Laboratories and instrument builders run diode lasers, cameras and sample plates that must sit at a steady temperature, often a little above or below the room's. They need a compact benchtop recirculating chiller: a box that pumps a water and glycol mix through the load and holds it at a set temperature, cooling or warming without a step between the two. Users fill it from a squeeze bottle, read and set the temperature on the unit or by serial link, and leave it running all day in rooms of 15 to 30 °C that may be humid. Many loads have aluminium channels, so no wetted part may corrode aluminium. A valve in the load may shut while the unit runs.

It sells as a middle-priced instrument: cost counts, but a leak or an early failure costs more. We make 1,000 a year. We assemble and test in house, with some machining, and buy from the usual trade suppliers of castings, mouldings, extrusions, sheet metal, turned parts, brazing, rubber, circuit boards and catalogue components.

It must accept 1/8 inch quick-coupling inserts for hose of 3.2 mm bore, a DE-9 serial plug with 4-40 screws, a two-pole remote sensor plug, and our existing supply with its keyed round plug and 3/4-20 ring.

| Need | Target or limit |
|---|---|
| Size over all fittings | 150 wide, 240 long, 215 mm high at most |
| Mass, dry | 3.5 kg at most |
| Cooling, coolant and room at 20 °C | 170 W at least |
| Set temperature | 15 to 40 °C |
| Supply | 13.5 V DC, 15 A at most |
| Flow against a 0.5 bar load | 0.4 l/min at least |
| Reservoir | 60 ml at least |
| Moving parts | out of reach of a 12 mm test finger |
| 20 ml spilled in filling | runs out below, clear of electronics |
| Fan change | without draining the coolant |

# The design

**Pumping 170 W of heat from a 200 W supply**

The load must be warmed as well as cooled, smoothly through room temperature. A small compressor needs less power, but it also needs a heater or reversing valve and cycles at light load. Peltier modules do both by reversing their current, so I take them.

A 40 mm module of 0.054 V/K, 1.85 ohm and 0.61 W/K, two in series on the supply, sees about 6.5 V. With 21 K across it, it takes (6.5 − 0.054 × 21) / 1.85 = 2.9 A and pumps 0.054 × 291 × 2.9 − ½ × 2.9² × 1.85 − 0.61 × 21 = 25 W. Eight pump 200 W. The pump returns up to 10 W to the coolant, which leaves about 190 W.

The sinks must shed 200 W plus 8 × 6.5 × 2.9 = 151 W. At an estimated 0.057 K/W for both together, they run 20 K above the room. That is close to the 21 K assumed.

**A core that fits the box**

| Choice | Taken | Weighed | Why it loses |
|---|---|---|---|
| Modules | eight | six | about 28 W each at 18 K, so 160 W after pump heat |
| Core | four modules on each face of one cold plate, a sink outside each | all eight on one face | two more columns make the sink 216 mm long; with a 38 mm fan that is 254 mm, over 240 |
| Air fins | folded strip | extruded sink | 43 mm fins at 1.6 mm gaps are 27 deep to 1; at a common 10 to 1 much of the area goes |
| Tank | above the air duct | beside the core | its liquid would stand below a pump on the deck and not flood it, and its joints below the drip tray |
| Case | aluminium | steel, 1 mm thick | adds about 0.8 kg, giving 3.65 kg, over 3.5 |

The core stands upright behind one 119 mm fan. Sinks 120 mm high fill the duct between floor and deck. Air enters through the rear wall, passes the fins and leaves through the fan. Tank, pump and hoses stand on the deck; the controller hangs under the cover.

**Keeping eight modules pressed**

Six M4 bolts pull the sinks together. The four outer ones carry 810 N each and the two middle ones 1,670 N, 6,580 N in all. Over four modules of 1,600 mm² that is 1.0 MPa. If grease settles by 0.04 mm, a bare M4 bolt of about 55 kN/mm would lose up to 2,200 N, more than it carries. Disc springs, set 0.6 mm down on the outer bolts and 0.9 mm on the middle ones, lose 7% at most (0.04 / 0.6).

**Coolant close to the modules**

The cold plate is 94 mm square and 12 mm thick with its lid. Coolant goes down one 36 mm channel, across the bottom and up the other. Offset fins add about 0.032 m² to roughly 0.01 m² of bare floor and lid. They also prop the 2.5 mm lid: unpropped, 1 MPa over 36 mm would bow it about 0.04 mm, too much for a thin grease joint. A 2 × 1.2 mm groove across the top of the middle rib lets trapped air over to the outlet, at the price of a little flow past the fins.

**Water above, air below**

Two risers carry the coolant ports through the deck, so every hose joint lies over a tray or its outlet. The tray's rim stands 4.8 mm above its floor. A notch at one rear corner empties it behind the core, over three 6 mm drains. Foam fills the space round the cold plate and keeps moist air off it. More foam blocks the bolt lanes between the fins, which would otherwise be 28% of the open air section.

**Pieces and processes at 1,000 a year**

| Piece | Material | Process and what it asks |
|---|---|---|
| Chassis | aluminium 5052-H32, 1.2 mm | turret punch, bend, powder coat; one bend radius, corner reliefs |
| Cover, deck | the same | laser, bend; holes sized for clinched parts |
| Cold plate, lid | aluminium 6061-T6 | mill; laser; vacuum braze, age, skim; round pocket corners, flat lands |
| Port risers | aluminium 6061-T6 | turn, tap; spigot with a brazing gap |
| Coolant fins | aluminium 3003 brazing sheet | fold; flat crests |
| Air fins | aluminium 1050-H14 | fold; bonded with thermal epoxy |
| Sink bases | aluminium 6061-T6 | saw, face, drill, tap; flat seats |
| Tank, lid, cap | PP | injection mould; draft, even walls, a shear-weld joint |
| Templates, jackets, bridges, plugs, cap liner | closed-cell foam | steel-rule die; webs of about 3 mm or more |
| Keypad layers, labels | PET; polyurethane key pads | steel-rule die |
| Controller | FR4 | etch, reflow |

**Bought parts**

These include the fan and guard, modules, magnet-drive gear pump, float switch, valved couplings, swivel fittings, EPDM hose, thermistor, sockets, switch and fasteners. Wetted metals are to be aluminium and stainless steel, with no copper or brass. Two bimetal cut-outs, on the cold plate at 65 °C and on a sink at 70 °C, signal the controller, whose circuit must stop the modules without help from software.

**Order of assembly**

1. Braze, age, skim and leak-test the cold plate.
2. Bond the air fins. Stack sink, modules, foam, plate and second sink, and tighten evenly to the springs' set height.
3. Screw the core to the floor, then fit deck, couplings and sockets.
4. Weld the tank. Clamp the hoses to tank, pump and swivel fittings at the bench and lower these on from above.
5. Slide the fan in from the side.
6. Plug in the harnesses with the cover lying beside the chassis, then close, fill and test.

**Check against the brief**

| Target | Verdict |
|---|---|
| Size | met: 133 of 150 wide over screw heads, 217 of 240 long over sensor socket and couplings, 193 of 215 mm high over the cap's pull tie |
| Mass | met: 2.85 of 3.5 kg |
| 170 W | to be tested; about 190 W by calculation |
| 15 to 40 °C | specified for 10 to 45 °C; to be tested, as capacity falls towards the cold end, and for a stepless change to warming |
| 15 A | 14.8 A in steady running at 45 °C (4 × 3.3 A, plus 1.6 A for fan and pump). Unlimited, the modules would take 14.1 A at switch-on, with no temperature difference, and the total would be 15.7 A; a sudden reversal would take more. The controller must therefore hold the modules to 13.2 A together, and while fan and pump start, to what these leave of 14.8 A. The limit must hold in a reversal too, which makes the change from cooling to warming a little slower. It isn't in the model yet, and the controller's own draw must fit in the 0.2 A left; the supply current in both cases is to be tested |
| Flow | pump rated 0.45 l/min at 1 bar, leaving 0.5 bar for internal losses; to be tested |
| Reservoir | met: about 73 ml against 60 (77 × 39 × 26 mm inside, less draft, corners, weld tongue and float switch) |
| Test finger | met: 5.6 mm between guard rings, 6 mm vents |
| Spill | open: 20 ml would stand 1 mm deep on the level tray and reach the pump's motor, 1 mm up; the deck needs a fall to its notch and the pump a higher foot, then a test |
| Fan change | met: it moves 12.5 mm back and out sideways, 0.2 mm clear of the wall flange; leads behind it must be held aside |
| Wetted parts, shut valve | open: beside stainless steel, aluminium needs an inhibited mix, which we must prescribe, and the makers must confirm the metals inside pump and couplings; tightness at the pump's 1.7 bar to be tested. Without flow the thermistor doesn't follow the plate, so the controller must detect a shut line and stop the modules before the plate freezes |
| Plugs and inserts | sockets drawn for all four; fit to be tried with each mate |
| All-day use, humid rooms | not shown; makers must state the life of pump, fan and modules, and dripping from cold hoses is to be tried at 15 °C in a humid 30 °C room |
| Middle price | not costed; to be worked out from quotes before release |

Weak spots I accept: about 35 ml stays in the cold plate until the unit is turned over. About 2 mm stays open between fin tips and cover, so some air bypasses the fins.

design.py (build123d, millimetres) builds the pieces and their assembly, and ends with product, the parts list, where each made piece names the folder of its shop programs. Its other words: bodies: what moves as one, the first standing still; joins: how the copies of a body hold; joints: a tree, each at 0 in the pose drawn; holds_by: the pair that keeps a setting, or hand, or load; order: each copy with the way it comes from, and how far; show: about six seconds of the product at work; comes_out: pulls right out; in_place: wound, tied or threaded where it sits; yearly: how many are made in a year; spec: the ratings, loads, sizes and flows of such a product; harnesses: wires and cables with their ends, holds and runs, cut to length. Part 1 of 2:

FILE: design.py
"""Compact thermoelectric recirculating chiller: 190 W of cooling from 13.5 V."""
import math

from build123d import *


VOLTS, STRING_AMPS = 13.5, 3.3  # four strings of two modules, with the coolant at 45 C; 2.9 A at 20 C
PUMP_BAR = 1.7  # against a shut line

# Case; y = 0 is the fan wall
WIDTH, LENGTH, HEIGHT = 127, 190, 178
SHEET, BEND_R, COVER_R, RELIEF = 1.2, 1.2, 1.8, 3.7
FOOT_D, FOOT_H = 12, 3
FEET = [(x, y) for x in (-46, 46) for y in (24, LENGTH - 24)]
FLOOR = FOOT_H + SHEET
CHASSIS_W, WALL_TOP = WIDTH - 2 * SHEET - 0.6, HEIGHT - 2.6
FLANGE, SKIRT_H, SKIRT_Y, SILL_Y = 13.5, 12, (56, 172), (6.5, 48)  # the fan slides out sideways over the sill
DRAINS = [(x, 179) for x in (-52, -44, -36)]  # in the floor, under the deck's scupper
SIDE_SCREWS = [(y, z) for y in (8.5, LENGTH - 8.5) for z in (28, 168)]
M3_CLEAR, M4_CLEAR, COVER_CLEAR, CLINCH_HOLE, PANEL_PLAY, WASHER_T = 3.4, 4.5, 3.8, 4.2, 0.3, 0.5
FILL_Y, FILL_OPENING = 29, (50, 32)
LABEL, LABEL_T, LABEL_Z = (76, 25), 0.1, 162.5
WARNING_R, WARNING_Y = 11, 57.5
VENT_D, VENT_PITCH, VENT_COUNT, VENT_Z = 6, (7.4, 6.4), (15, 17), 13
VENTS = [((i + k % 2 / 2 - (VENT_COUNT[0] - 0.5) / 2) * VENT_PITCH[0], VENT_Z + k * VENT_PITCH[1])
         for k in range(VENT_COUNT[1]) for i in range(VENT_COUNT[0])]

# Fan and guard
FAN_Z, FAN_PITCH, FAN_BORE, FAN_HUB = 64.5, 105, 115, 54
FAN_SIDE, FAN_DEPTH, FAN_FLANGE = 119, 38, 4
FAN_CUT, FAN_CUT_CORNER = 114, 20.5
FAN_SCREWS = [(i * FAN_PITCH / 2, FAN_Z + k * FAN_PITCH / 2) for i in (-1, 1) for k in (-1, 1)]
RINGS, RING_FIRST, RING_PITCH, RING_WIRE, RING_RISE = 8, 6, 7.2, 1.6, 4.5
SPOKE_WIRE, LOCK_T, SPLIT_T = 1.8, 0.8, 0.9

# Sockets and switch: x, z on their wall
SERIAL, JACK_PITCH, JACK_THREAD, JACK_H = (-52, 156), 25, 2.85, 4.8  # DE-9, jack screws 4-40 UNC
SERIAL_PLAY = 1.75  # rear-mount cut-out 20.5 x 11.4, which the plug's shell enters
JACK_SCREWS = [(SERIAL[0], SERIAL[1] + k * JACK_PITCH / 2) for k in (-1, 1)]
REMOTE, REMOTE_CUT = (52, 157), (9.3, 11.6)
COUPLINGS, COUPLING_THREAD, COUPLING_TAIL = [(-48, 159), (-48, 129.5)], 12.7, 6.5  # return, supply
LATCH_TRAVEL, LATCH_PAD = 2, 11.5
INLET, INLET_THREAD, INLET_TAIL, INLET_KEY = (40, 146), 22, 10, 3
RING_THREAD, INLET_BORE = 19.05, 14  # 3/4-20 UNEF for the plug's coupling ring
ROCKER, ROCKER_CUT, ROCKER_TAIL = (0, 146), (19.2, 13), 12.5

# Keypad, display and board
KEYPAD, KEYPAD_Y = (104, 69), 153.5
SPACER_T, OVERLAY_T, KEY_WELL, KEY_H = 1, 0.125, 20, 9
KEYS, KEY_D, KEY_RISE, KEY_TRAVEL = [(x, 131) for x in (-26.5, 0, 26.5)], 12, 0.5, 0.25
WINDOW, WINDOW_Y = (31, 17), 165.5
BOARD, BOARD_AT, BOARD_T, STANDOFF_L = (104, 94), (4, 137), 1.6, 8
STANDOFFS = [(-35, 124), (13, 124), (48, 124), (-35, 179), (48, 179)]
DISPLAY_PINS = [((k - 2.5) * 2.54, WINDOW_Y + 12) for k in range(6)]
HEADER_PEGS = [(46 + k * 2.35, 94.7) for k in (-1, 1)]
BOARD_Z = HEIGHT - STANDOFF_L

# Thermoelectric core; its pieces lie with x along the airflow and y up
SINK_L, SINK_H, SINK_T, MOUNT_X, MOUNT_DEPTH = 116, 120, 7.5, 40, 8
CORE_Y, CORE_Z = 114, FLOOR + SINK_H / 2
PLATE, PLATE_T, PLATE_WALL, PLATE_R = 94, 12, 2.5, 3
CHANNEL_W, CHANNEL_L, HEADER = 36, 82, 8
MODULE, MODULE_T, COLUMN, ROW = 40, 3.8, 25, 22
LEAD_L, LEAD_PITCH, LEAD_Z = 13.5, 30, 2.9
BOLTS, BOLT_CLEAR, BOLT_L = [(x, y) for x in (-2 * COLUMN, 2 * COLUMN, 0) for y in (-ROW, ROW)], 7, 40
DISC, PACKS = (12, 4.2, 0.6), 3  # disc springs with a free cone of 0.4, in packs that face each other
OUTER_PACK, MIDDLE_PACK = (2, 0.2), (3, 0.1)  # discs nested, cone as set; a middle bolt presses two modules
PORT_X, PORT_D, PORT_DEPTH, BRAZE_GAP, BLEED = 38, 5, 10, 0.1, (2, 1.2)
RISER_D, RISER_H, RISER_BORE, RISER_TAP, SPIGOT_L = 8.5, 16.7, 3, 6, 5  # tapped M5
SINK_CUT_OUT, TAP_DRILL = 16, {3: 2.5, 4: 3.3, 5: 4.2}
AIR_FIN = dict(thickness=0.4, pitch=2, height=43, count=16, length=SINK_L)
WET_FIN = dict(thickness=0.3, pitch=2, height=PLATE_T - 2 * PLATE_WALL, count=18, length=CHANNEL_L - 2 * HEADER, offset=6)
JACKET_T, TEMPLATE_T, TEMPLATE_Z = 8, 5.5, 4.8  # closed-cell foam, drawn free; the bolts squeeze it by 27 to 31%
PLUG_W, PLUG_T, PLUG_Y, PLUG_SLIT = 15, 10, 77, (12, 1.3)  # air baffles in the bolt lanes, slit to grip the leads
SINK_IN = PLATE_T / 2 + MODULE_T
SINK_OUT = SINK_IN + SINK_T
PLATE_TOP = CORE_Z + PLATE / 2
POSTS = [(-PLATE_WALL / 2, CORE_Y + y) for y in (PORT_X, -PORT_X, 0)]  # inlet, outlet, cut-out
CORE_SCREWS = [(i * (SINK_IN + SINK_T / 2), CORE_Y + y) for y in (-MOUNT_X, MOUNT_X) for i in (-1, 1)]

# Deck, tank, pump and hoses
DECK_Z, DECK_W, DECK_END = FLOOR + SINK_H + SHEET, 118, LENGTH - 2
DECK_FLANGE, DECK_RIM, DECK_CORNER, SCUPPER = 16, 6, 3, (-32, 180)
DECK_SCREWS = [(-34, 134), (34, 134)]
SINK_SENSOR = (CORE_SCREWS[0][0], CORE_Y + SINK_CUT_OUT)
TIE_MOUNTS = [(30, 140, 0), (22, 174, 90), (-22, 172, 90)]  # x, y, turn
WIRE_HOLE, GROMMET_HOLE = (0, 176.5), 12
GROMMETS = [WIRE_HOLE, *POSTS]
TANK, TANK_H, TANK_R, WALL, DRAFT = (81, 43), 28, 7, 2, 0.6
TANK_STUDS, TANK_PORTS, PORT_H = [(-46, FILL_Y), (46, FILL_Y)], (-30, 10), 7
NECK_D, NECK_PITCH, NECK_STARTS, NECK_H, NECK_BORE, ROOT_R = 24, 2, 8, 10, 18, 0.6  # the cap is off in three eighths of a turn
NECK_CHAMFER, CAP_CHAMFER, CAP_PILOT = 0.6, 1.2, 2
LINER_T, LINER_SQUEEZE, LINER_BORE, BREATHER_X = 2, 0.6, 14, 5  # closed-cell PE foam
CAP_D, CAP_H, GRIP_W, GRIP_H, TIE_Y, TIE_HOLE = 29, 12, 4, 7.5, -5, 3
FLOAT_X, FLOAT_D, FLOAT_TRAVEL, BUNG_HOLE, BUNG_LIP = 26.5, 17, 6, 18, 1.5
PUMP_AT, PUMP_L, PUMP_D, PUMP_HEAD, PUMP_FOOT, PUMP_BASE = (TANK_PORTS[1], 97), 56, 27, (18, 22, 24), (19, 21), 2
PUMP_Z = PUMP_D / 2 + 1
PUMP_STUDS = [(PUMP_AT[0] + PUMP_FOOT[0], PUMP_AT[1] + k * PUMP_FOOT[1]) for k in (-1, 1)]
HOSE_BORE, HOSE_D, HOSE_R, HOSE_ON, CLAMP_W = 4, 7, 25, 10, 5
BARB_L, BARB_BORE, COLLAR_H, BANJO_R, ELBOW_H, TEE_H = 11, 2.5, 0.8, 4, 12, 16
BARB = [(2.1, 6), (2.5, 6), (2.5, 6.5), (1.8, BARB_L)]  # radius, height
LID_Z, HOSE_Z, RISER_TOP = DECK_Z + TANK_H, DECK_Z + PORT_H, PLATE_TOP + RISER_H
RIM_Z = LID_Z + WALL + NECK_H
CAP_Z = RIM_Z + LINER_T - LINER_SQUEEZE + WALL - CAP_H

UP = (Align.CENTER, Align.CENTER, Align.MIN)
DOWN = (Align.CENTER, Align.CENTER, Align.MAX)
CUT = Mode.SUBTRACT


def discs(points, d, mode=Mode.ADD):
    with Locations(*points):
        Circle(d / 2, mode=mode)


def turned(*profile):
    with BuildPart() as body:
        with BuildSketch(Plane.XZ):
            Polygon(*profile, align=None)
        revolve(axis=Axis.Z)
    return body.part


def ring(bore, outside, height):
    with BuildPart() as body:
        Cylinder(outside / 2, height, align=UP)
        Hole(bore / 2)
    return body.part


def hexagon(flats, height, bore=0):
    with BuildPart() as body:
        with BuildSketch():
            RegularPolygon(flats / 2, 6, major_radius=False)
        extrude(amount=height)
        if bore:
            Hole(bore / 2)
    return body.part


def channel(width, height, radius=BEND_R):
    """Section of a sheet bent to a U, with its back on y = 0."""
    with BuildSketch() as section:
        with Locations((0, height)):
            RectangleRounded(width, 2 * height, radius + SHEET)
            RectangleRounded(width - 2 * SHEET, 2 * height - 2 * SHEET, radius, mode=CUT)
        Rectangle(width, 2 * height, mode=Mode.INTERSECT)
    return section.sketch


def d_shape(grow):
    """Outline of an upright DE-9 socket shell."""
    with BuildSketch() as shape:
        Trapezoid(17 + 2 * grow, 7.9 + 2 * grow, 80, rotation=-90)
        fillet(shape.vertices(), 2.2 + grow)
    return shape.sketch


def barb():
    return turned((0, -1), (3, -1), (3, 0), (BARB[0][0], COLLAR_H), *BARB, (0, BARB_L))


# ---- Case
def fan_opening():
    with BuildSketch() as opening:
        Rectangle(FAN_CUT, FAN_CUT)
        chamfer(opening.vertices(), FAN_CUT_CORNER)
    return opening.sketch


def make_chassis():
    with BuildPart() as chassis:
        with BuildSketch(Plane.YZ), Locations((LENGTH / 2, FOOT_H)):
            add(channel(LENGTH, WALL_TOP - FOOT_H))
        extrude(amount=CHASSIS_W / 2 - RELIEF, both=True)
        with BuildSketch(Plane.XZ.offset(-SKIRT_Y[0])), Locations((0, FOOT_H)):  # skirts that stiffen the floor
            add(channel(CHASSIS_W, SKIRT_H))
        extrude(amount=SKIRT_Y[0] - SKIRT_Y[1])
        with Locations((0, sum(SILL_Y) / 2, FOOT_H)):
            Box(CHASSIS_W, SILL_Y[1] - SILL_Y[0], SHEET, align=UP)
        with BuildSketch(Plane.XY.offset(WALL_TOP)), Locations(Pos(0, 0), Pos(0, LENGTH) * Rot(0, 0, 180)):  # flanges for the cover
            add(channel(CHASSIS_W, FLANGE))
        extrude(amount=FOOT_H + RELIEF - WALL_TOP)
        with BuildSketch(Plane.YZ):
            discs(SIDE_SCREWS, CLINCH_HOLE)
        extrude(amount=WIDTH, both=True, mode=CUT)
        with BuildSketch():
            discs(CORE_SCREWS, M3_CLEAR)
            discs(DRAINS, VENT_D)
        extrude(amount=FLOOR, mode=CUT)
        with BuildSketch(Plane.XZ):  # fan wall
            with Locations((0, FAN_Z)):
                add(fan_opening())
            discs(FAN_SCREWS, M4_CLEAR)
            discs(DECK_SCREWS + JACK_SCREWS, M3_CLEAR)
            with Locations(SERIAL):
                add(d_shape(SERIAL_PLAY))
            with Locations(REMOTE):
                Rectangle(*REMOTE_CUT)
        extrude(amount=-SHEET, mode=CUT)
        with BuildSketch(Plane.XZ.offset(-LENGTH)):  # vent wall
            discs(COUPLINGS, COUPLING_THREAD + PANEL_PLAY)
            discs([INLET], INLET_THREAD + PANEL_PLAY)
            with Locations((INLET[0], INLET[1] + INLET_THREAD / 2)):
                Rectangle(INLET_KEY + PANEL_PLAY, INLET_KEY + PANEL_PLAY)
            with Locations(ROCKER):
                Rectangle(*ROCKER_CUT)
            discs(VENTS, VENT_D)
        extrude(amount=SHEET, mode=CUT)
    return chassis.part


def make_cover():
    with BuildPart() as cover:
        with BuildSketch(Plane.XZ), Locations(Pos(0, HEIGHT) * Rot(0, 0, 180)):
            add(channel(WIDTH, HEIGHT - FOOT_H, COVER_R))
        extrude(amount=-LENGTH)
        with BuildSketch(Plane.YZ):
            discs(SIDE_SCREWS, COVER_CLEAR)
        extrude(amount=WIDTH, both=True, mode=CUT)
        with BuildSketch(Plane.XY.offset(HEIGHT)):
            with Locations((0, FILL_Y)):
                RectangleRounded(*FILL_OPENING, 0.6)
            with Locations((0, WINDOW_Y)):
                RectangleRounded(WINDOW[0] + 2, WINDOW[1] + 2, 1)
            discs(KEYS, M4_CLEAR)
            discs(STANDOFFS, CLINCH_HOLE)
        extrude(amount=-SHEET, mode=CUT)
    return cover.part


def make_deck():
    """Roof of the air duct and drip tray under all that is wet; it empties by the scupper under the couplings"""
    with BuildPart() as deck:
        with BuildSketch(Plane.YZ):
            with Locations(((SHEET + DECK_END) / 2, -SHEET)):
                add(channel(DECK_END - SHEET, DECK_FLANGE))
            with Locations((DECK_END / 2, DECK_RIM - SHEET)):
                Rectangle(DECK_END, DECK_FLANGE, align=Align.MIN, mode=CUT)
        extrude(amount=DECK_W / 2 - DECK_CORNER, both=True)
        with BuildSketch(Plane.XZ.offset(DECK_CORNER - DECK_END)), Locations((0, -SHEET)):
            add(channel(DECK_W, DECK_RIM))
        extrude(amount=DECK_END - SHEET - 2 * DECK_CORNER)  # the sealant that shuts the three corners is not drawn
        with Locations((*SCUPPER, 0)):
            Box(DECK_W, DECK_FLANGE, DECK_FLANGE, align=(Align.MAX, Align.MIN, Align.CENTER), mode=CUT)
        with BuildSketch():
            discs(CORE_SCREWS[2:], M3_CLEAR)
            discs([SINK_SENSOR], M4_CLEAR)
            discs(TANK_STUDS + PUMP_STUDS, 3)
            discs(GROMMETS, GROMMET_HOLE)
        extrude(amount=-SHEET, mode=CUT)
        with BuildSketch(Plane.XZ), Locations((0, -DECK_Z)):
            discs(DECK_SCREWS, CLINCH_HOLE)
        extrude(amount=-2 * SHEET, mode=CUT)
    return deck.part


def make_warning_label():
    with BuildPart() as label:
        with BuildSketch() as triangle:
            RegularPolygon(WARNING_R, 3, rotation=90)
            fillet(triangle.vertices(), 1)
        extrude(amount=LABEL_T)
    return label.part


def make_rating_label():
    with BuildPart() as label:
        with BuildSketch():
            RectangleRounded(*LABEL, 2)
        extrude(amount=LABEL_T)
    return label.part


# ---- Keypad and board
def make_keypad_spacer():
    """Clear layer under the overlay, which also glazes the display."""
    with BuildPart() as spacer:
        with BuildSketch():
            RectangleRounded(*KEYPAD, 1)
            with Locations((0, -KEYPAD_Y)):
                discs(KEYS, KEY_WELL, CUT)
        extrude(amount=SPACER_T)
    return spacer.part


def make_keypad_overlay():
    with BuildPart() as overlay:
        with BuildSketch():
            RectangleRounded(*KEYPAD, 1)
            with Locations((0, WINDOW_Y - KEYPAD_Y)):
                RectangleRounded(*WINDOW, 1, mode=CUT)
        extrude(amount=OVERLAY_T)
    return overlay.part


def make_key_pad():
    with BuildPart() as pad:
        Cylinder(KEY_D / 2, KEY_RISE, align=UP)
    return pad.part


def make_board():
    """Hangs under the cover with its parts downward; keys and display are on its back"""
    with BuildPart() as board:
        with BuildSketch():
            Rectangle(*BOARD)
            for points, d in ((STANDOFFS, 3.2), (DISPLAY_PINS, 1), (HEADER_PEGS, 3)):
                discs([(x - BOARD_AT[0], BOARD_AT[1] - y) for x, y in points], d, CUT)
        extrude(amount=BOARD_T)
    return board.part


# ---- Core
def plate_outline():
    with BuildSketch() as outline:
        RectangleRounded(PLATE, PLATE, PLATE_R)
        discs([(0, -ROW), (0, ROW)], BOLT_CLEAR, CUT)
    return outline.sketch


def coolant_channel():
    """Down one side of the middle rib, across the bottom and up the other."""
    with BuildSketch() as path:
        Rectangle(2 * COLUMN + CHANNEL_W, CHANNEL_L)
        with Locations((0, HEADER)):
            Rectangle(2 * COLUMN - CHANNEL_W, CHANNEL_L, mode=CUT)
        fillet(path.vertices(), 3.5)
    return path.sketch


def make_cold_plate():
    with BuildPart() as plate:
        extrude(plate_outline(), PLATE_T - PLATE_WALL)
        with BuildSketch(Plane.XY.offset(PLATE_WALL)):
            add(coolant_channel())
        extrude(amount=PLATE_T, mode=CUT)
        with Locations((0, (CHANNEL_L - BLEED[0]) / 2, PLATE_T - PLATE_WALL)):  # air crosses the top of the rib to the outlet
            Box(2 * COLUMN, *BLEED, align=DOWN, mode=CUT)
        with Locations(Pos(0, PLATE / 2, (PLATE_T - PLATE_WALL) / 2) * Rot(-90, 0, 0)):
            with Locations((-PORT_X, 0), (PORT_X, 0)):
                Hole(PORT_D / 2, PORT_DEPTH)
            add(tapped_hole(4), mode=CUT)  # for the cut-out
    return plate.part


def make_cold_plate_lid():
    with BuildPart() as lid:
        extrude(plate_outline(), PLATE_WALL)
    return lid.part


def fin_width(fin):
    return (fin["count"] - 1) * fin["pitch"]


def folded_fin(thickness, pitch, height, count, length, offset=0):
    strip = offset or length
    with BuildPart() as wave:
        with BuildSketch(Plane.XZ):
            with Locations(*[(k * pitch, height / 2) for k in range(count)]):
                Rectangle(thickness, height)
            with Locations(*[((k + 0.5) * pitch, thickness / 2 if k % 2 else height - thickness / 2) for k in range(-1, count - 1)]):
                Rectangle(pitch, thickness)
        extrude(amount=-strip)
    with BuildPart() as fin:
        with Locations(*[(k % 2 * pitch / 2, k * strip) for k in range(length // strip)]):
            add(wave.part)
        with Locations((-thickness / 2, 0)):
            Box((count - 1) * pitch + thickness, length, height, align=Align.MIN, mode=Mode.INTERSECT)
    return fin.part


def make_coolant_fin():
    return folded_fin(**WET_FIN)


def make_air_fin():
    return folded_fin(**AIR_FIN)


def make_port_riser():
    """Carries a port of the cold plate up through foam and deck."""
    r, bore, drill, spigot = RISER_D / 2, RISER_BORE / 2, TAP_DRILL[5] / 2, (PORT_D - BRAZE_GAP) / 2
    tapped = RISER_H - RISER_TAP
    return turned((bore, -SPIGOT_L), (spigot, -SPIGOT_L), (spigot, 0), (r, 0), (r, RISER_H - 0.4), (r - 0.4, RISER_H),
                  (2.5, RISER_H), (2.5, tapped), (drill, tapped), (drill, tapped - 2), (bore, tapped - 2 - 0.6 * (drill - bore)))


FLOOR_HOLES = [(-MOUNT_X, -1, 3), (MOUNT_X, -1, 3)]  # x, lower or upper edge, thread
RIGHT_HOLES = FLOOR_HOLES + [(MOUNT_X, 1, 3)]
LEFT_HOLES = FLOOR_HOLES + [(-MOUNT_X, 1, 3), (-SINK_CUT_OUT, 1, 4)]


def tapped_hole(d):
    drill = TAP_DRILL[d]
    return turned((0, 0), (d / 2, 0), (d / 2, -MOUNT_DEPTH), (drill / 2, -MOUNT_DEPTH), (drill / 2, 0.3 * drill - MOUNT_DEPTH - 3), (0, -MOUNT_DEPTH - 3))


def sink_base(bolt_hole, edge_holes):
    with BuildPart() as base:
        with BuildSketch():
            Rectangle(SINK_L, SINK_H)
            discs(BOLTS, bolt_hole, CUT)
        extrude(amount=SINK_T)
        for x, edge, d in edge_holes:
            with Locations(Pos(x, edge * SINK_H / 2, SINK_T / 2) * Rot(-90 * edge, 0, 0)):
                add(tapped_hole(d), mode=CUT)
    return base.part


def make_drilled_sink_base():
    return sink_base(M4_CLEAR, RIGHT_HOLES)


def make_tapped_sink_base():
    return sink_base(4, LEFT_HOLES)


def make_foam_template():
    with BuildPart() as template:
        with BuildSketch():
            Rectangle(SINK_L, SINK_H)
            with GridLocations(2 * COLUMN, 2 * ROW, 2, 2):
                Rectangle(MODULE, MODULE, mode=CUT)
            discs(BOLTS, M4_CLEAR, CUT)
        extrude(amount=TEMPLATE_T)
    return template.part


def make_foam_jacket():
    with BuildPart() as jacket:
        with BuildSketch():
            Rectangle(SINK_L, SINK_H)
            RectangleRounded(PLATE, PLATE, PLATE_R, mode=CUT)
            with Locations((0, SINK_H / 2)):
                Rectangle(2 * PORT_X + RISER_D, SINK_H, mode=CUT)
            with GridLocations(0, 2 * ROW, 1, 2):
                Rectangle(4 * COLUMN + 4, 7, mode=CUT)
        extrude(amount=JACKET_T)
    return jacket.part


def make_foam_bridge():
    """Closes the jacket over the plate, between a riser and the cut-out."""
    with BuildPart() as bridge:
        Box(PORT_X - RISER_D, (SINK_H - PLATE) / 2, JACKET_T, align=UP)
    return bridge.part


def make_lane_plug():
    with BuildPart() as plug:
        Box(AIR_FIN["height"], PLUG_W, PLUG_T, align=UP)
        with GridLocations(AIR_FIN["height"] - PLUG_SLIT[0], 0, 2, 1):
            Box(*PLUG_SLIT, PLUG_T, align=UP, mode=CUT)
    return plug.part


# ---- Tank
def tank_outline(inset):
    with BuildSketch() as outline:
        RectangleRounded(TANK[0] - 2 * inset, TANK[1] - 2 * inset, TANK_R - inset)
    return outline.sketch


def tank_room():
    with BuildPart() as room:
        with BuildSketch(Plane.XY.offset(TANK_H)):
            add(tank_outline(WALL))
        extrude(amount=WALL - TANK_H, taper=DRAFT)
        fillet(room.edges().group_by(Axis.Z)[0], 1)
    return room.part


TANK_BARBS = [Pos(x, TANK[1] / 2, PORT_H) * Rot(-90, 0, 0) for x in TANK_PORTS]


def tank_bores():
    with BuildPart() as bores:
        with Locations(*TANK_BARBS):
            add(turned((0, -WALL - 1), (BARB_BORE / 2 - 0.15, -WALL - 1), (BARB_BORE / 2, BARB_L + 2), (0, BARB_L + 2)))
    return bores.part


def make_tank():
    """75 ml; the mould parts at the height of the barbs"""
    with BuildPart() as tank:
        for reach in (TANK_H - PORT_H, -PORT_H):
            with BuildSketch(Plane.XY.offset(PORT_H)):
                add(tank_outline(0))
            extrude(amount=reach, taper=DRAFT)
        with BuildSketch(Plane.XY.offset(PORT_H)):  # webs of the screw bosses
            Rectangle(2 * TANK_STUDS[1][0], WALL)
        extrude(amount=-PORT_H, taper=DRAFT)
        with Locations(*[(x, 0) for x, _ in TANK_STUDS]):
            Cone(3.7, 3.8, PORT_H, align=UP)
            Hole(M3_CLEAR / 2)
        with Locations(*TANK_BARBS):
            add(barb())
        add([tank_room(), tank_bores()], mode=CUT)
    return tank.part


def neck_bore():
    """Its mouth is flared, which leaves a narrow land for the liner."""
    r, rim = NECK_BORE / 2, WALL + NECK_H
    return turned((0, 0), (r - 0.2, 0), (r, rim - 1), (r + 1, rim), (0, rim))


def make_tank_lid():
    with BuildPart() as lid:
        extrude(tank_outline(0.2), WALL, taper=DRAFT)
        with BuildSketch():  # tongue of the shear weld, 0.3 tight in the tank, with a lead-in
            add(tank_outline(WALL - 0.3))
            add(tank_outline(WALL + 1.5), mode=CUT)
        extrude(amount=-2)
        fillet(lid.faces().group_by(Axis.Z)[2].sort_by(SortBy.AREA)[-1].edges(), ROOT_R)
        chamfer(lid.faces().sort_by(Axis.Z)[0].outer_wire().edges(), 0.7)
        Cylinder(NECK_D / 2, WALL + NECK_H, align=UP)
        fillet(lid.edges(Select.NEW), ROOT_R)
        chamfer(lid.edges().sort_by(Axis.Z)[-1], NECK_CHAMFER)
        add(neck_bore(), mode=CUT)
        with Locations((FLOAT_X, 0)):
            Hole(BUNG_HOLE / 2)
    return lid.part


def tie_hole(reach):
    with BuildPart() as pin, Locations(Pos(0, TIE_Y, CAP_H + GRIP_H / 2) * Rot(0, 90, 0)):
        add(turned((0, -GRIP_W), (TIE_HOLE / 2, -GRIP_W), (TIE_HOLE / 2, reach), (0, reach)))
    return pin.part


def cap_room():
    with BuildPart() as room:
        Cylinder(NECK_D / 2, CAP_H - WALL, align=UP)
        fillet(room.edges().sort_by(Axis.Z)[-1], ROOT_R)
        pilot = NECK_D / 2 + 0.2  # centres the cap before the thread takes
        add(turned((0, 0), (pilot + CAP_CHAMFER, 0), (pilot, CAP_CHAMFER), (NECK_D / 2, CAP_PILOT), (0, CAP_PILOT)))
        with Locations((BREATHER_X, 0, CAP_H)):  # breather, so that warm coolant builds no pressure
            Cone(0.7, 0.6, WALL, align=DOWN)
    return room.part


def make_cap():
    with BuildPart() as cap:
        Cone(CAP_D / 2, CAP_D / 2 - 0.2, CAP_H, align=UP)
        fillet(cap.edges().sort_by(Axis.Z)[-1], 1)
        with BuildSketch(Plane.XY.offset(CAP_H)):
            RectangleRounded(GRIP_W, CAP_D - 4, 1.5)
        extrude(amount=GRIP_H, taper=2)
        fillet(cap.faces().filter_by(Plane.XY).sort_by(Axis.Z)[1].inner_wires()[0].edges(), ROOT_R)
        fillet(cap.edges().group_by(Axis.Z)[-1], 0.8)
        add(cap_room(), mode=CUT)
        add(tie_hole(GRIP_W), mode=CUT)
    return cap.part


def make_cap_liner():
    return ring(LINER_BORE, NECK_D + 0.3, LINER_T)


# ---- Bought units
def make_fan_frame():
    with BuildPart() as frame:
        with BuildSketch(Plane.XY, Plane.XY.offset(FAN_DEPTH - FAN_FLANGE)):
            RectangleRounded(FAN_SIDE, FAN_SIDE, 6)
        extrude(amount=FAN_FLANGE)
        chamfer(frame.edges().group_by(Axis.Z)[0], 0.5)
        Cylinder(FAN_SIDE / 2 - 0.6, FAN_DEPTH, align=UP)
        Hole(FAN_BORE / 2)
        with GridLocations(FAN_PITCH, FAN_PITCH, 2, 2):
            Cylinder(3.5, FAN_DEPTH, align=UP)
            Hole(2.15)
        with BuildSketch():  # motor base on four struts
            Circle(FAN_HUB / 2)
            for angle in (-45, 45):
                Rectangle(FAN_BORE + 1, 6, rotation=angle)
        extrude(amount=FAN_FLANGE)
        with PolarLocations(46, 4, 45):
            Box(38, 3.4, 4, mode=CUT)
        add(make_fan_foil(), mode=CUT)
    return frame.part


def make_fan_rotor():
    low, depth = FAN_FLANGE + 0.4, FAN_DEPTH - FAN_FLANGE - 1
    with BuildPart() as blade:
        for r, lean in ((FAN_HUB / 2 - 8, 52), (FAN_BORE / 2, 28)):
            a = math.radians(lean)
            half = 0.45 * depth / math.sin(a)
            with BuildSketch(Plane((r, 0, depth / 2), (0, math.cos(a), math.sin(a)), (1, 0, 0))):
                with BuildLine():
                    ThreePointArc((-half, 0), (0, 0.14 * half + 1.3), (half, 0))
                    ThreePointArc((half, 0), (0, 0.14 * half), (-half, 0))
                make_face()
        loft()
        Cylinder(FAN_BORE / 2 - 1.5, depth, align=UP, mode=Mode.INTERSECT)
    with BuildPart() as rotor, Locations((0, 0, low)):
        Cylinder(FAN_HUB / 2, depth, align=UP)
        with PolarLocations(0, 5):
            add(blade.part)
    return rotor.part


def make_fan_foil():
    """Foil disc over the fan's bearing."""
    with BuildPart() as seal:
        Cylinder(21, 0.2, align=UP)
    return seal.part


def make_guard():
    eye, low, high = FAN_PITCH / 2, SPOKE_WIRE / 2, RING_RISE + 1.4
    leg = [(eye - 2.2, eye - 2.2, low), (eye - 5.5, eye - 5.5, low), (eye - 9, eye - 9, high)]
    with BuildPart() as spoke:
        with BuildLine() as path:
            FilletPolyline(*leg, (0, 1, high), *[(-x, y, z) for x, y, z in leg[::-1]], radius=3)
        with BuildSketch(Plane(path.wire() @ 0, z_dir=path.wire() % 0)):
            Circle(SPOKE_WIRE / 2 - 0.02)
        sweep(path=path.wire())
        with Locations((-eye, eye, low), (eye, eye, low)):
            Torus(3.1, SPOKE_WIRE / 2)
    with BuildPart() as guard:
        with Locations((0, 0, RING_RISE)):
            for k in range(RINGS):
                Torus(RING_FIRST + k * RING_PITCH, RING_WIRE / 2)
        with PolarLocations(0, 2):
            add(spoke.part)
    return guard.part


def make_module():
    """Peltier module, cold face on z = 0, with the start of its leads; the red one, plus to cool, lies at +y"""
    with BuildPart() as module:
        Box(MODULE, MODULE, MODULE_T, align=UP)
        with BuildSketch(Plane.YZ.offset(MODULE / 2)):
            discs([(k * LEAD_PITCH / 2, LEAD_Z) for k in (-1, 1)], 1.5)
        extrude(amount=LEAD_L)
    return module.part


def stud_sensor(flats, height, thread, length):
    with BuildPart() as sensor:
        add(hexagon(flats, height))
        Cylinder(thread / 2, length, align=DOWN)
    return sensor.part


def make_thermistor():
    """Its tip stands in the coolant that leaves the plate"""
    with BuildPart() as probe:
        add(stud_sensor(8, 7, 5, 5))
        Cylinder(1, 11, align=DOWN)
    return probe.part


def make_plate_cut_out():
    """Potted probe, long enough to bring its leads above the deck"""
    with BuildPart() as probe:
        add(stud_sensor(7, RISER_H + 4, 4, 6))
        Cylinder(RISER_D / 2, RISER_H, align=UP)
    return probe.part


def banjo(height, tapped=False):
    """Swivel fitting with an M5 stud and a barb; the tee also has an M5 port on top"""
    with BuildPart() as fitting:
        add(stud_sensor(7.5, height, 5, 4.5))
        Cylinder(BANJO_R + 0.5, 9, align=UP)
        Cylinder(BARB_BORE / 2, 10, mode=CUT)
        with Locations((0, 0, HOSE_Z - RISER_TOP)):
            with Locations(Pos(BANJO_R, 0) * Rot(0, 90, 0)):
                add(barb())
            Cylinder(BARB_BORE / 2, BANJO_R + BARB_L, rotation=(0, 90, 0), align=UP, mode=CUT)
            Cylinder(3.2, 7, mode=CUT)
        if tapped:
            with Locations((0, 0, height)):
                Hole(2.5, 9)
    return fitting.part


def make_pump():
    """Gear head with a barb on each side, magnet coupling and motor, on a foot"""
    with BuildPart() as pump:
        with Locations((0, 0, PUMP_Z)):
            Box(*PUMP_HEAD)
        fillet(pump.edges().filter_by(Axis.X), 1)
        with BuildSketch(Plane.YZ.offset(PUMP_HEAD[0] / 2)):
            discs([(0, PUMP_Z)], PUMP_D)
        extrude(amount=PUMP_L - PUMP_HEAD[0])
        with BuildSketch(), Locations((PUMP_FOOT[0], 0)):
            RectangleRounded(18, 2 * PUMP_FOOT[1] + 8, 3)
            discs([(0, -PUMP_FOOT[1]), (0, PUMP_FOOT[1])], M3_CLEAR, CUT)
        extrude(amount=PUMP_BASE)
        with Locations(*[Pos(0, k * PUMP_HEAD[1] / 2, PORT_H) * Rot(-90 * k, 0, 0) for k in (-1, 1)]):
            add(barb())
            Hole(BARB_BORE / 2, BARB_L)
        with Locations((0, 0, PORT_H)):  # gear chamber
            Box(5, 12, 6, mode=CUT)
    return pump.part


def make_float_stem():
    """Reed switch in its tube, with a stop under the float"""
    return turned((0, 9), (4, 9), (4, -BUNG_LIP), (8, -BUNG_LIP), (8, -4), (3, -4), (3, -14 - FLOAT_TRAVEL),
                  (5, -14 - FLOAT_TRAVEL), (5, -22), (0, -22))


def make_level_bung():
    """The switch goes in from outside, float first, and its nut swells this bung in the lid"""
    r = BUNG_HOLE / 2
    return turned((4, -BUNG_LIP), (r - 0.5, -BUNG_LIP), (r + 1, 0), (r + 0.6, 0), (r + 0.6, WALL), (r + 2, WALL), (r + 2, WALL + BUNG_LIP), (4, WALL + BUNG_LIP))


def make_pull_tie():
    """Cable tie through the cap's grip, by which the cap is lifted out."""
    with BuildPart() as tie:
        with BuildSketch(Plane.XZ):
            with BuildLine():
                FilletPolyline((-20, 11), (-2.3, -0.5), (3.2, -0.5), (3.2, 4.8), close=True, radius=1.6)
            loop = make_face()
            add(offset(loop, -1, mode=Mode.PRIVATE), mode=CUT)
            with BuildLine():
                ThreePointArc((-15, 10), (8, 15.5), (35, 19))
                Line((35, 19), (35, 20))
                ThreePointArc((35, 20), (8, 16.5), (-15, 11))
                Line((-15, 11), (-15, 10))
            make_face()
        extrude(amount=1.25, both=True)
        with Locations(Pos(-15, 0, 9.3) * Rot(0, -15, 0)):
            Box(5, 4.7, 4.4)
    return tie.part


def hose(points):
    points = [Vector(p) - Vector(points[0]) for p in points]
    with BuildPart() as tube:
        with BuildLine() as path:
            FilletPolyline(*points, radius=HOSE_R) if len(points) > 2 else Line(*points)
        with BuildSketch(Plane(path.wire() @ 0, z_dir=path.wire() % 0)):
            Circle(HOSE_D / 2)
            Circle(HOSE_BORE / 2, mode=CUT)
        sweep(path=path.wire())
    return tube.part


def make_ear_clamp():
    with BuildPart() as clamp:
        Cylinder(HOSE_D / 2 + 0.3, CLAMP_W)
        with Locations((HOSE_D / 2 + 0.8, 0)):
            Box(2.4, 3, CLAMP_W)
        Hole(HOSE_D / 2 - 0.2)
    return clamp.part


def make_tie_mount():
    with BuildPart() as mount:
        Box(12.5, 12.5, 1, align=UP)
        Box(5, 7, 3.5, align=UP)
        with Locations((0, 0, 1)):
            Box(5, 3.4, 1.4, align=UP, mode=CUT)
    return mount.part


def make_coupling_body():
    """Panel socket for a 1/8 inch quick coupling insert; drawn open, without its poppet and springs"""
    r, head = COUPLING_THREAD / 2, LATCH_PAD - LATCH_TRAVEL
    with BuildPart() as body:
        add(turned((0, -COUPLING_TAIL), (r, -COUPLING_TAIL), (r, 0), (9, 0), (9, 2), (8, 3), (8, 7), (head, 8.5), (head, 12.5),
                   (head - 0.5, 13), (4.5, 13), (4, 12.5), (4, 1), (0, 1)))
        with Locations(Pos(0, 0, -COUPLING_TAIL) * Rot(180, 0, 0)):
            add(barb())
        Hole(BARB_BORE / 2)
        with Locations((0, 0, 10.8)):
            Box(12.4, 2 * head, 1, mode=CUT)
        with Locations((0, -6.5, 13)):
            Cylinder(0.9, 2, align=UP)
    return body.part


def make_coupling_latch():
    with BuildPart() as latch:
        with BuildSketch(Plane.YZ):
            Polygon((-7, 10.4), (LATCH_PAD, 10.4), (LATCH_PAD, 2), (LATCH_PAD + 0.8, 2), (LATCH_PAD + 0.8, 11.2), (-7, 11.2), align=None)
        extrude(amount=6, both=True)
        with Locations((0, LATCH_TRAVEL)):
            Hole(4.2)
    return latch.part


def make_serial_shell():
    with BuildPart() as shell:
        with BuildSketch():
            RectangleRounded(12.5, 30.8, 1)
        extrude(amount=-0.8)
        extrude(d_shape(0), 6.2)
        extrude(d_shape(1), -4.5)
        extrude(d_shape(-0.4), 7, both=True, mode=CUT)
        with GridLocations(0, JACK_PITCH, 1, 2):
            Cylinder(2.4, 4, align=DOWN)
            Hole(JACK_THREAD / 2)
    return shell.part


# Contacts 1 to 9 of a socket: seen from outside with the long row on the left, 1 and 6 are at the top
SERIAL_PINS = [(-1.42, (2 - k) * 2.77) for k in range(5)] + [(1.42, (1.5 - k) * 2.77) for k in range(4)]


def make_serial_insert():
    with BuildPart() as insert:
        extrude(d_shape(-0.4), 6.3, both=True)
        with Locations(*SERIAL_PINS):
            Cylinder(0.7, 7, align=UP, mode=CUT)
    return insert.part


def make_jack_screw():
    with BuildPart() as screw:
        add(stud_sensor(4.75, JACK_H, JACK_THREAD, 5))
        Cylinder(2.9, 0.7, align=UP)
        with Locations((0, 0, JACK_H)):
            Hole(JACK_THREAD / 2, 4)
    return screw.part


def make_remote_socket():
    edge = REMOTE_CUT[1] / 2
    with BuildPart() as socket:
        with Locations((0, 0, 2)):
            Box(9, 6, 20)
        with BuildSketch(Plane.YZ):  # snap wings outside the wall, stops inside it
            Polygon((3, 9.5), (3, 7.5), (edge - 1.2, 3), (edge - 1.2, -0.8), (edge - 0.1, -0.8), (edge - 0.1, 0), (edge + 0.6, 0),
                    (edge + 0.6, 3), align=None)
            with Locations((0, -SHEET - 0.75)):
                Rectangle(2 * edge + 2, 1.5)
            mirror(about=Plane.YZ)
        extrude(amount=2.5, both=True)
        with Locations((-2, 0, 12), (2, 0, 12)):
            Box(3.4, 4.2, 18, mode=CUT)
    return socket.part


INLET_PINS = [(-3.7, 2), (3.7, 2), (-2.3, -3.2), (2.3, -3.2)]


def make_inlet():
    """Receptacle for the supply's round plug, which its keyways and pins admit one way only"""
    r, barrel, bore = INLET_THREAD / 2, RING_THREAD / 2, INLET_BORE / 2
    with BuildPart() as inlet:
        add(turned((0, -INLET_TAIL), (r, -INLET_TAIL), (r, 0), (r + 2.5, 0), (r + 2.5, 2.5), (barrel, 2.5), (barrel, 13), (bore, 13), (bore, 3), (0, 3)))
        with Locations(*INLET_PINS):
            Cylinder(0.8, 10, align=UP)
        for angle, width in ((90, 3), (210, 1.5), (330, 1.5)):
            with Locations(Rot(0, 0, angle) * Pos(bore, 0, 3)):
                Box(1.6, width, 10, align=UP, mode=CUT)
        with Locations((0, r)):  # lug in the wall's notch, against turning
            Box(INLET_KEY, INLET_KEY, 1, align=DOWN)
    return inlet.part


def make_switch_housing():
    """Snaps into its cut-out; two 4.8 mm tabs"""
    end = ROCKER_CUT[0] / 2 - 0.15
    with BuildPart() as housing:
        Box(21, 15, 2, align=UP)
        fillet(housing.edges().filter_by(Axis.Z), 1)
        Box(2 * end, ROCKER_CUT[1] - 0.3, ROCKER_TAIL, align=DOWN)
        with BuildSketch(Plane.XZ):
            Polygon((end, -0.9), (end, -8), (end + 0.7, -2.5), align=None)
            mirror(about=Plane.YZ)
        extrude(amount=3, both=True)
        Box(16.9, 11.3, 9, mode=CUT)
        with Locations((0, 0, -ROCKER_TAIL), (7, 0, -ROCKER_TAIL)):
            Box(0.8, 4.8, 7.5, align=DOWN)
    return housing.part


def make_switch_rocker():
    with BuildPart() as rocker:
        with BuildSketch(Plane.XZ):
            Circle(8.3)
            Polygon((0, 1.3), (-9, 2.9), (-9, -2), (9, -2), (9, 2.9), align=None, rotation=10, mode=Mode.INTERSECT)
        extrude(amount=5.55, both=True)
    return rocker.part


def make_key_body():
    """Tactile switch under each key"""
    with BuildPart() as body:
        Box(6, 6, 3.5, align=UP)
        with Locations((0, 0, 3.5)):
            Hole(1.8, 0.8 + KEY_TRAVEL)
    return body.part


def make_display():
    """Module behind the window, on six pins"""
    with BuildPart() as display:
        Box(44, 27, 6, align=UP)
        with BuildSketch(), Locations((0, -WINDOW_Y)):
            discs(DISPLAY_PINS, 0.8)
        extrude(amount=-3)
    return display.part


def pan_screw(d, length):
    head, high = {3: (5.6, 2.4), 4: (8, 3.1)}[d]  # ISO 7045
    with BuildPart() as screw:
        Cylinder(head / 2, high, align=UP)
        fillet(screw.edges().sort_by(Axis.Z)[-1], 0.55 * high)
        Cylinder(d / 2, length, align=DOWN)
        for plane in (Plane.XZ, Plane.YZ):
            with BuildSketch(plane):
                Polygon((0, 0.3), (0.55 * d, high), (-0.55 * d, high), align=None)
            extrude(amount=d / 8, both=True, mode=CUT)
    return screw.part


def make_core_bolt():
    with BuildPart() as bolt:
        add(turned((0, -BOLT_L), (2, -BOLT_L), (2, 0), (3.5, 0), (3.5, 4), (0, 4)))
        with Locations((0, 0, 1.8)):
            add(hexagon(3, 3), mode=CUT)
    return bolt.part


def stack_height(nested, cone):
    return PACKS * (nested * DISC[2] + cone)


def spring_stack(nested, cone):
    """Disc springs as set, drawn as one piece"""
    outer, inner, half = DISC[0] / 2, DISC[1] / 2, stack_height(nested, cone) / PACKS / 2
    pack = turned((outer - 0.3, -half), (outer, -half), (outer, half - cone), (inner + 0.3, half), (inner, half), (inner, cone - half))
    with BuildPart() as stack, Locations(*[Pos(0, 0, (2 * k + 1) * half) * Rot(180 * k, 0, 0) for k in range(PACKS)]):
        add(pack)
    return stack.part


def make_toothed_washer():
    with BuildPart() as washer:
        add(ring(4.3, 9, LOCK_T))
        with PolarLocations(4.5, 10):
            Box(1.6, 1.2, 2, mode=CUT)
    return washer.part


# ---- Places; each of these turns points a piece's z out of that face of the case
FRONT, UNDER = Rot(90, 0, 0), Rot(180, 0, 0)
RIGHT, BACK, LEFT = (Rot(0, 0, a) * FRONT for a in (90, 180, 270))
SIDES = [(1, RIGHT), (-1, LEFT)]
CORE = [Pos(0, CORE_Y, CORE_Z) * turn for _, turn in SIDES]
MODULES = [side * Pos(i * COLUMN, y, PLATE_T / 2) * Rot(0, 0, 90 - 90 * i) for side in CORE for i in (-1, 1) for y in (ROW, -ROW)]


def front(at, out=0):
    return Pos(at[0], -out, at[1]) * FRONT


def back(at, out=0):
    return Pos(at[0], LENGTH + out, at[1]) * BACK


def flanks(x):
    return [Pos(i * x, y, z) * turn for i, turn in SIDES for y, z in SIDE_SCREWS]


def hose_end(end, toward):
    way = (Vector(toward) - Vector(end)).normalized()
    return Plane(Vector(end) + CLAMP_W / 2 * way, (0, 0, 1), way).location


def on_riser(post, toward):
    return Pos(*post, RISER_TOP) * Rot(0, 0, math.degrees(math.atan2(toward[1] - post[1], toward[0] - post[0])))


OFF = BARB_L - HOSE_ON
(COUPLING_X, RETURN_Z), (_, SUPPLY_Z) = COUPLINGS
COUPLING_Y, TANK_Y, PUMP_X = LENGTH - COUPLING_TAIL - OFF, FILL_Y + TANK[1] / 2 + OFF, PUMP_AT[0]
SUCTION_Y, PRESSURE_Y = (PUMP_AT[1] + k * (PUMP_HEAD[1] / 2 + OFF) for k in (-1, 1))
IN_BEND, OUT_BEND = (PUMP_X, 129, HOSE_Z), (-22, 92, HOSE_Z)
ELBOW, TEE = on_riser(POSTS[0], IN_BEND), on_riser(POSTS[1], OUT_BEND)
PLATE_IN, PLATE_OUT = ((at * Pos(BANJO_R + OFF, 0, HOSE_Z - RISER_TOP)).position for at in (ELBOW, TEE))
RETURN = [(COUPLING_X, COUPLING_Y, RETURN_Z), (COUPLING_X, 160, RETURN_Z), (TANK_PORTS[0], 72, HOSE_Z), (TANK_PORTS[0], TANK_Y, HOSE_Z)]
SUCTION = [(PUMP_X, TANK_Y, HOSE_Z), (PUMP_X, SUCTION_Y, HOSE_Z)]
PRESSURE = [(PUMP_X, PRESSURE_Y, HOSE_Z), IN_BEND, PLATE_IN]
SUPPLY = [PLATE_OUT, OUT_BEND, (COUPLING_X, 135, SUPPLY_Z), (COUPLING_X, COUPLING_Y, SUPPLY_Z)]
HOSES = {"Return hose-1": RETURN, "Suction hose-1": SUCTION, "Pressure hose-1": PRESSURE, "Supply hose-1": SUPPLY}

if __name__ == "__main__":
    screw, mount_screw, fan_screw = pan_screw(3, 6), pan_screw(3, 8), pan_screw(4, 50)
    washer, split_washer, toothed_washer = ring(3.2, 7, WASHER_T), ring(4.1, 7.6, SPLIT_T), make_toothed_washer()
    clinch_nut, low_nut = (turned((1.5, -0.9), (2.1, -0.9), (2.1, 0), (3.15, 0), (3.15, high), (1.5, high)) for high in (1.5, 1))
    outer_stack, middle_stack, lock_nut = spring_stack(*OUTER_PACK), spring_stack(*MIDDLE_PACK), hexagon(5.5, 4, 3)
    grommet = turned((4, 2), (8, 2), (8, 0), (6, 0), (6, -SHEET), (8, -SHEET), (8, -SHEET - 2), (4, -SHEET - 2))
    foot = turned((0, 0), (FOOT_D / 2, 0), (FOOT_D / 2 - 1, -FOOT_H), (0, -FOOT_H))
    stud = turned((0, 0), (1.5, 0), (1.5, 15), (0, 15))
    key_button = turned((0, 2.7), (1.75, 2.7), (1.75, KEY_H), (0, KEY_H))
    air_fin, coolant_fin, module, template = make_air_fin(), make_coolant_fin(), make_module(), make_foam_template()
    riser, bolt, plug, clamp = make_port_riser(), make_core_bolt(), make_lane_plug(), make_ear_clamp()
    coupling, latch, jack_screw, key_body = make_coupling_body(), make_coupling_latch(), make_jack_screw(), make_key_body()
    assembly = Compound(children=[
        Location() * make_chassis(),  # Chassis-1
        Location() * make_cover(),  # Cover-1
        Pos(0, 0, DECK_Z) * make_deck(),  # Deck-1
        front((0, LABEL_Z)) * make_rating_label(),  # Rating label-1
        Pos(0, WARNING_Y, HEIGHT) * make_warning_label(),  # Warning label-1
        *[Pos(x, y, FOOT_H) * foot for x, y in FEET],  # Foot
        *[at * UNDER * low_nut for at in flanks(CHASSIS_W / 2 - SHEET)],  # Low clinch nut
        *[front(at, -2 * SHEET) * UNDER * clinch_nut for at in DECK_SCREWS],  # Clinch nut
        *[at * washer for at in flanks(WIDTH / 2)],  # Washer
        *[front(at) * washer for at in DECK_SCREWS],  # Washer

        *[Pos(x, y, HOSE_Z) * washer for x, y in TANK_STUDS],  # Washer
        *[at * screw for at in flanks(WIDTH / 2 + WASHER_T)],  # Case screw
        *[front(at, WASHER_T) * screw for at in DECK_SCREWS],  # Case screw
        front((0, FAN_Z), -SHEET) * UNDER * make_fan_frame(),  # Fan frame-1
        front((0, FAN_Z), -SHEET) * UNDER * make_fan_rotor(),  # Fan rotor-1
        front((0, FAN_Z), -SHEET) * UNDER * make_fan_foil(),  # Fan foil-1
        front((0, FAN_Z), LOCK_T) * make_guard(),  # Finger guard-1
        *[front(at) * toothed_washer for at in FAN_SCREWS],  # Toothed washer
        *[front(at, LOCK_T + SPOKE_WIRE) * split_washer for at in FAN_SCREWS],  # Lock washer
        *[front(at, LOCK_T + SPOKE_WIRE + SPLIT_T) * fan_screw for at in FAN_SCREWS],  # Guard screw
        *[front(at, -SHEET - FAN_DEPTH) * UNDER * hexagon(7, 3.2, 4) for at in FAN_SCREWS],  # Guard nut
        CORE[0] * Pos(0, 0, -PLATE_T / 2) * make_cold_plate(),  # Cold plate-1
        CORE[0] * Pos(0, 0, PLATE_T / 2 - PLATE_WALL) * make_cold_plate_lid(),  # Cold plate lid-1
        *[CORE[0] * Pos(x - fin_width(WET_FIN) / 2, -WET_FIN["length"] / 2, -WET_FIN["height"] / 2) * coolant_fin for x in (-COLUMN, COLUMN)],  # Coolant fin
        *[Pos(*at, PLATE_TOP) * riser for at in POSTS[:2]],  # Port riser
        *[at * module for at in MODULES],  # Peltier module
        *[side * Pos(0, 0, TEMPLATE_Z) * template for side in CORE],  # Foam template
        *[CORE[0] * Pos(0, 0, k * PLATE_T / 4 - JACKET_T / 2) * make_foam_jacket() for k in (-1, 1)],  # Foam jacket
        *[CORE[0] * Pos(i * PORT_X / 2, (SINK_H + PLATE) / 4, k * PLATE_T / 4 - JACKET_T / 2) * make_foam_bridge() for k in (-1, 1) for i in (-1, 1)],  # Foam bridge
        CORE[0] * Pos(0, 0, SINK_IN) * make_drilled_sink_base(),  # Drilled sink base-1
        CORE[1] * Pos(0, 0, SINK_IN) * make_tapped_sink_base(),  # Tapped sink base-1
        *[side * Pos(SINK_L / 2, 2 * k * ROW - fin_width(AIR_FIN) / 2, SINK_OUT) * Rot(0, 0, 90) * air_fin for side in CORE for k in (-1, 0, 1)],  # Air fin
        *[Pos(i * (SINK_OUT + AIR_FIN["height"] / 2), PLUG_Y + PLUG_T / 2, CORE_Z + z) * FRONT * plug for i, _ in SIDES for z in (-ROW, ROW)],  # Lane plug
        *[CORE[0] * Pos(x, y, SINK_OUT) * outer_stack for x, y in BOLTS if x],  # Outer spring stack
        *[CORE[0] * Pos(x, y, SINK_OUT) * middle_stack for x, y in BOLTS if not x],  # Middle spring stack
        *[CORE[0] * Pos(x, y, SINK_OUT + stack_height(*(OUTER_PACK if x else MIDDLE_PACK))) * bolt for x, y in BOLTS],  # Core bolt
        *[Pos(x, y, FOOT_H) * UNDER * mount_screw for x, y in CORE_SCREWS],  # Mount screw
        *[Pos(x, y, DECK_Z) * mount_screw for x, y in CORE_SCREWS[2:]],  # Mount screw
        ELBOW * banjo(ELBOW_H),  # Inlet elbow-1
        TEE * banjo(TEE_H, tapped=True),  # Outlet tee-1
        TEE * Pos(0, 0, TEE_H) * make_thermistor(),  # Thermistor-1
        Pos(*POSTS[2], PLATE_TOP) * make_plate_cut_out(),  # Thermal cut-out-1
        Pos(*SINK_SENSOR, DECK_Z) * stud_sensor(10, 7, 4, 7),  # Sink cut-out-1
        *[Pos(x, y, DECK_Z) * grommet for x, y in GROMMETS],  # Grommet
        *[Pos(x, y, DECK_Z) * Rot(0, 0, turn) * make_tie_mount() for x, y, turn in TIE_MOUNTS],  # Tie mount
        Pos(0, FILL_Y, DECK_Z) * make_tank(),  # Tank-1
        Pos(0, FILL_Y, LID_Z) * make_tank_lid(),  # Tank lid-1
        Pos(0, FILL_Y, CAP_Z) * make_cap(),  # Cap-1
        Pos(0, FILL_Y, RIM_Z - LINER_SQUEEZE) * make_cap_liner(),  # Cap liner-1
        Pos(0, FILL_Y + TIE_Y, CAP_Z + CAP_H + GRIP_H / 2) * make_pull_tie(),  # Pull tie-1
        Pos(FLOAT_X, FILL_Y, LID_Z) * make_float_stem(),  # Level switch-1
        Pos(FLOAT_X, FILL_Y, LID_Z - 14 - FLOAT_TRAVEL) * ring(6.5, FLOAT_D, 10),  # Float-1
        Pos(FLOAT_X, FILL_Y, LID_Z) * make_level_bung(),  # Level gasket-1
        Pos(FLOAT_X, FILL_Y, LID_Z + WALL + BUNG_LIP) * hexagon(12, 4, 8),  # Level nut-1
        Pos(*PUMP_AT, DECK_Z) * make_pump(),  # Pump-1
        *[Pos(x, y, DECK_Z - SHEET) * stud for x, y in PUMP_STUDS + TANK_STUDS],  # Stud
        *[Pos(x, y, DECK_Z + PUMP_BASE) * lock_nut for x, y in PUMP_STUDS],  # Lock nut
        *[Pos(x, y, HOSE_Z + WASHER_T) * lock_nut for x, y in TANK_STUDS],  # Lock nut
        Pos(RETURN[0]) * hose(RETURN),  # Return hose-1
        Pos(SUCTION[0]) * hose(SUCTION),  # Suction hose-1
        Pos(PRESSURE[0]) * hose(PRESSURE),  # Pressure hose-1
        Pos(SUPPLY[0]) * hose(SUPPLY),  # Supply hose-1
        *[hose_end(*way[:2]) * clamp for path in HOSES.values() for way in (path, path[::-1])],  # Ear clamp
        *[back(at) * Rot(0, 0, 90) * coupling for at in COUPLINGS],  # Coupling
        *[back(at) * Rot(0, 0, 90) * latch for at in COUPLINGS],  # Coupling latch
        *[back(at, -SHEET) * UNDER * hexagon(16, 3, COUPLING_THREAD) for at in COUPLINGS],  # Coupling nut
        back(INLET) * make_inlet(),  # DC inlet-1
        back(INLET, -SHEET) * UNDER * hexagon(26, 4, INLET_THREAD),  # Inlet nut-1
        back(ROCKER) * make_switch_housing(),  # Power switch-1
        back(ROCKER, 1) * make_switch_rocker(),  # Rocker-1
        front(SERIAL, -SHEET) * make_serial_shell(),  # Serial socket-1
        front(SERIAL, -SHEET) * make_serial_insert(),  # Serial insert-1
        *[front(at) * jack_screw for at in JACK_SCREWS],  # Jack screw
        front(REMOTE) * make_remote_socket(),  # Remote socket-1
        Pos(0, KEYPAD_Y, HEIGHT) * make_keypad_spacer(),  # Keypad spacer-1
        Pos(0, KEYPAD_Y, HEIGHT + SPACER_T) * make_keypad_overlay(),  # Keypad overlay-1
        *[Pos(x, y, HEIGHT + SPACER_T + OVERLAY_T) * make_key_pad() for x, y in KEYS],  # Key pad
        *[Pos(x, y, HEIGHT) * UNDER * ring(3, CLINCH_HOLE, STANDOFF_L) for x, y in STANDOFFS],  # Standoff
        Pos(*BOARD_AT, BOARD_Z) * UNDER * make_board(),  # Controller board-1
        *[Pos(x, y, BOARD_Z - BOARD_T) * UNDER * screw for x, y in STANDOFFS],  # Board screw
        Pos(0, WINDOW_Y, BOARD_Z) * make_display(),  # Display-1
        *[Pos(x, y, BOARD_Z) * key_body for x, y in KEYS],  # Key switch
        *[Pos(x, y, BOARD_Z) * key_button for x, y in KEYS],  # Key button
    ])


# ---- Product
def copies(name, last, first=1):
    return [f"{name}-{k}" for k in range(first, last + 1)]


def made(name, material, finish, **more):
    return {name: {"folder": name.lower().replace(" ", "_"), "material": material, "finish": finish, **more}}


def bought(name, material, finish, grams, **more):
    return {"bought": name, "material": material, "finish": finish, "grams": grams, **more}


def thread(male, d, pitch, start, end, **more):
    return [{"male": male, "d": d, "pitch": pitch, "from": [0, 0, start], "to": [0, 0, end], **more}]


def put(names, way, travel=30):
    return {"put": [names] if isinstance(names, str) else names, "from": way, "travel": travel}


def laid(*names):
    """Hoses are bent by hand and pushed on, with their clamps slid over them first"""
    return [{"put": [name], "in_place": "threaded"} for name in names]


def group(name, first, *steps):
    return {"group": name, "steps": [{"put": [first]}, *steps]}


PX, NX, PY, NY, PZ, NZ = [1, 0, 0], [-1, 0, 0], [0, 1, 0], [0, -1, 0], [0, 0, 1], [0, 0, -1]
NECK_THREAD = thread(True, NECK_D, NECK_PITCH, WALL + ROOT_R, WALL + NECK_H - NECK_CHAMFER, starts=NECK_STARTS)
CAP_THREAD = thread(False, NECK_D, NECK_PITCH, CAP_PILOT, CAP_H - WALL - ROOT_R, starts=NECK_STARTS)
CAP_LEAD = NECK_STARTS * NECK_PITCH
CAP_TURN, CAP_SEATED = (round(360 * rise / CAP_LEAD) for rise in (RIM_Z - NECK_CHAMFER - CAP_Z - CAP_PILOT, LINER_SQUEEZE))
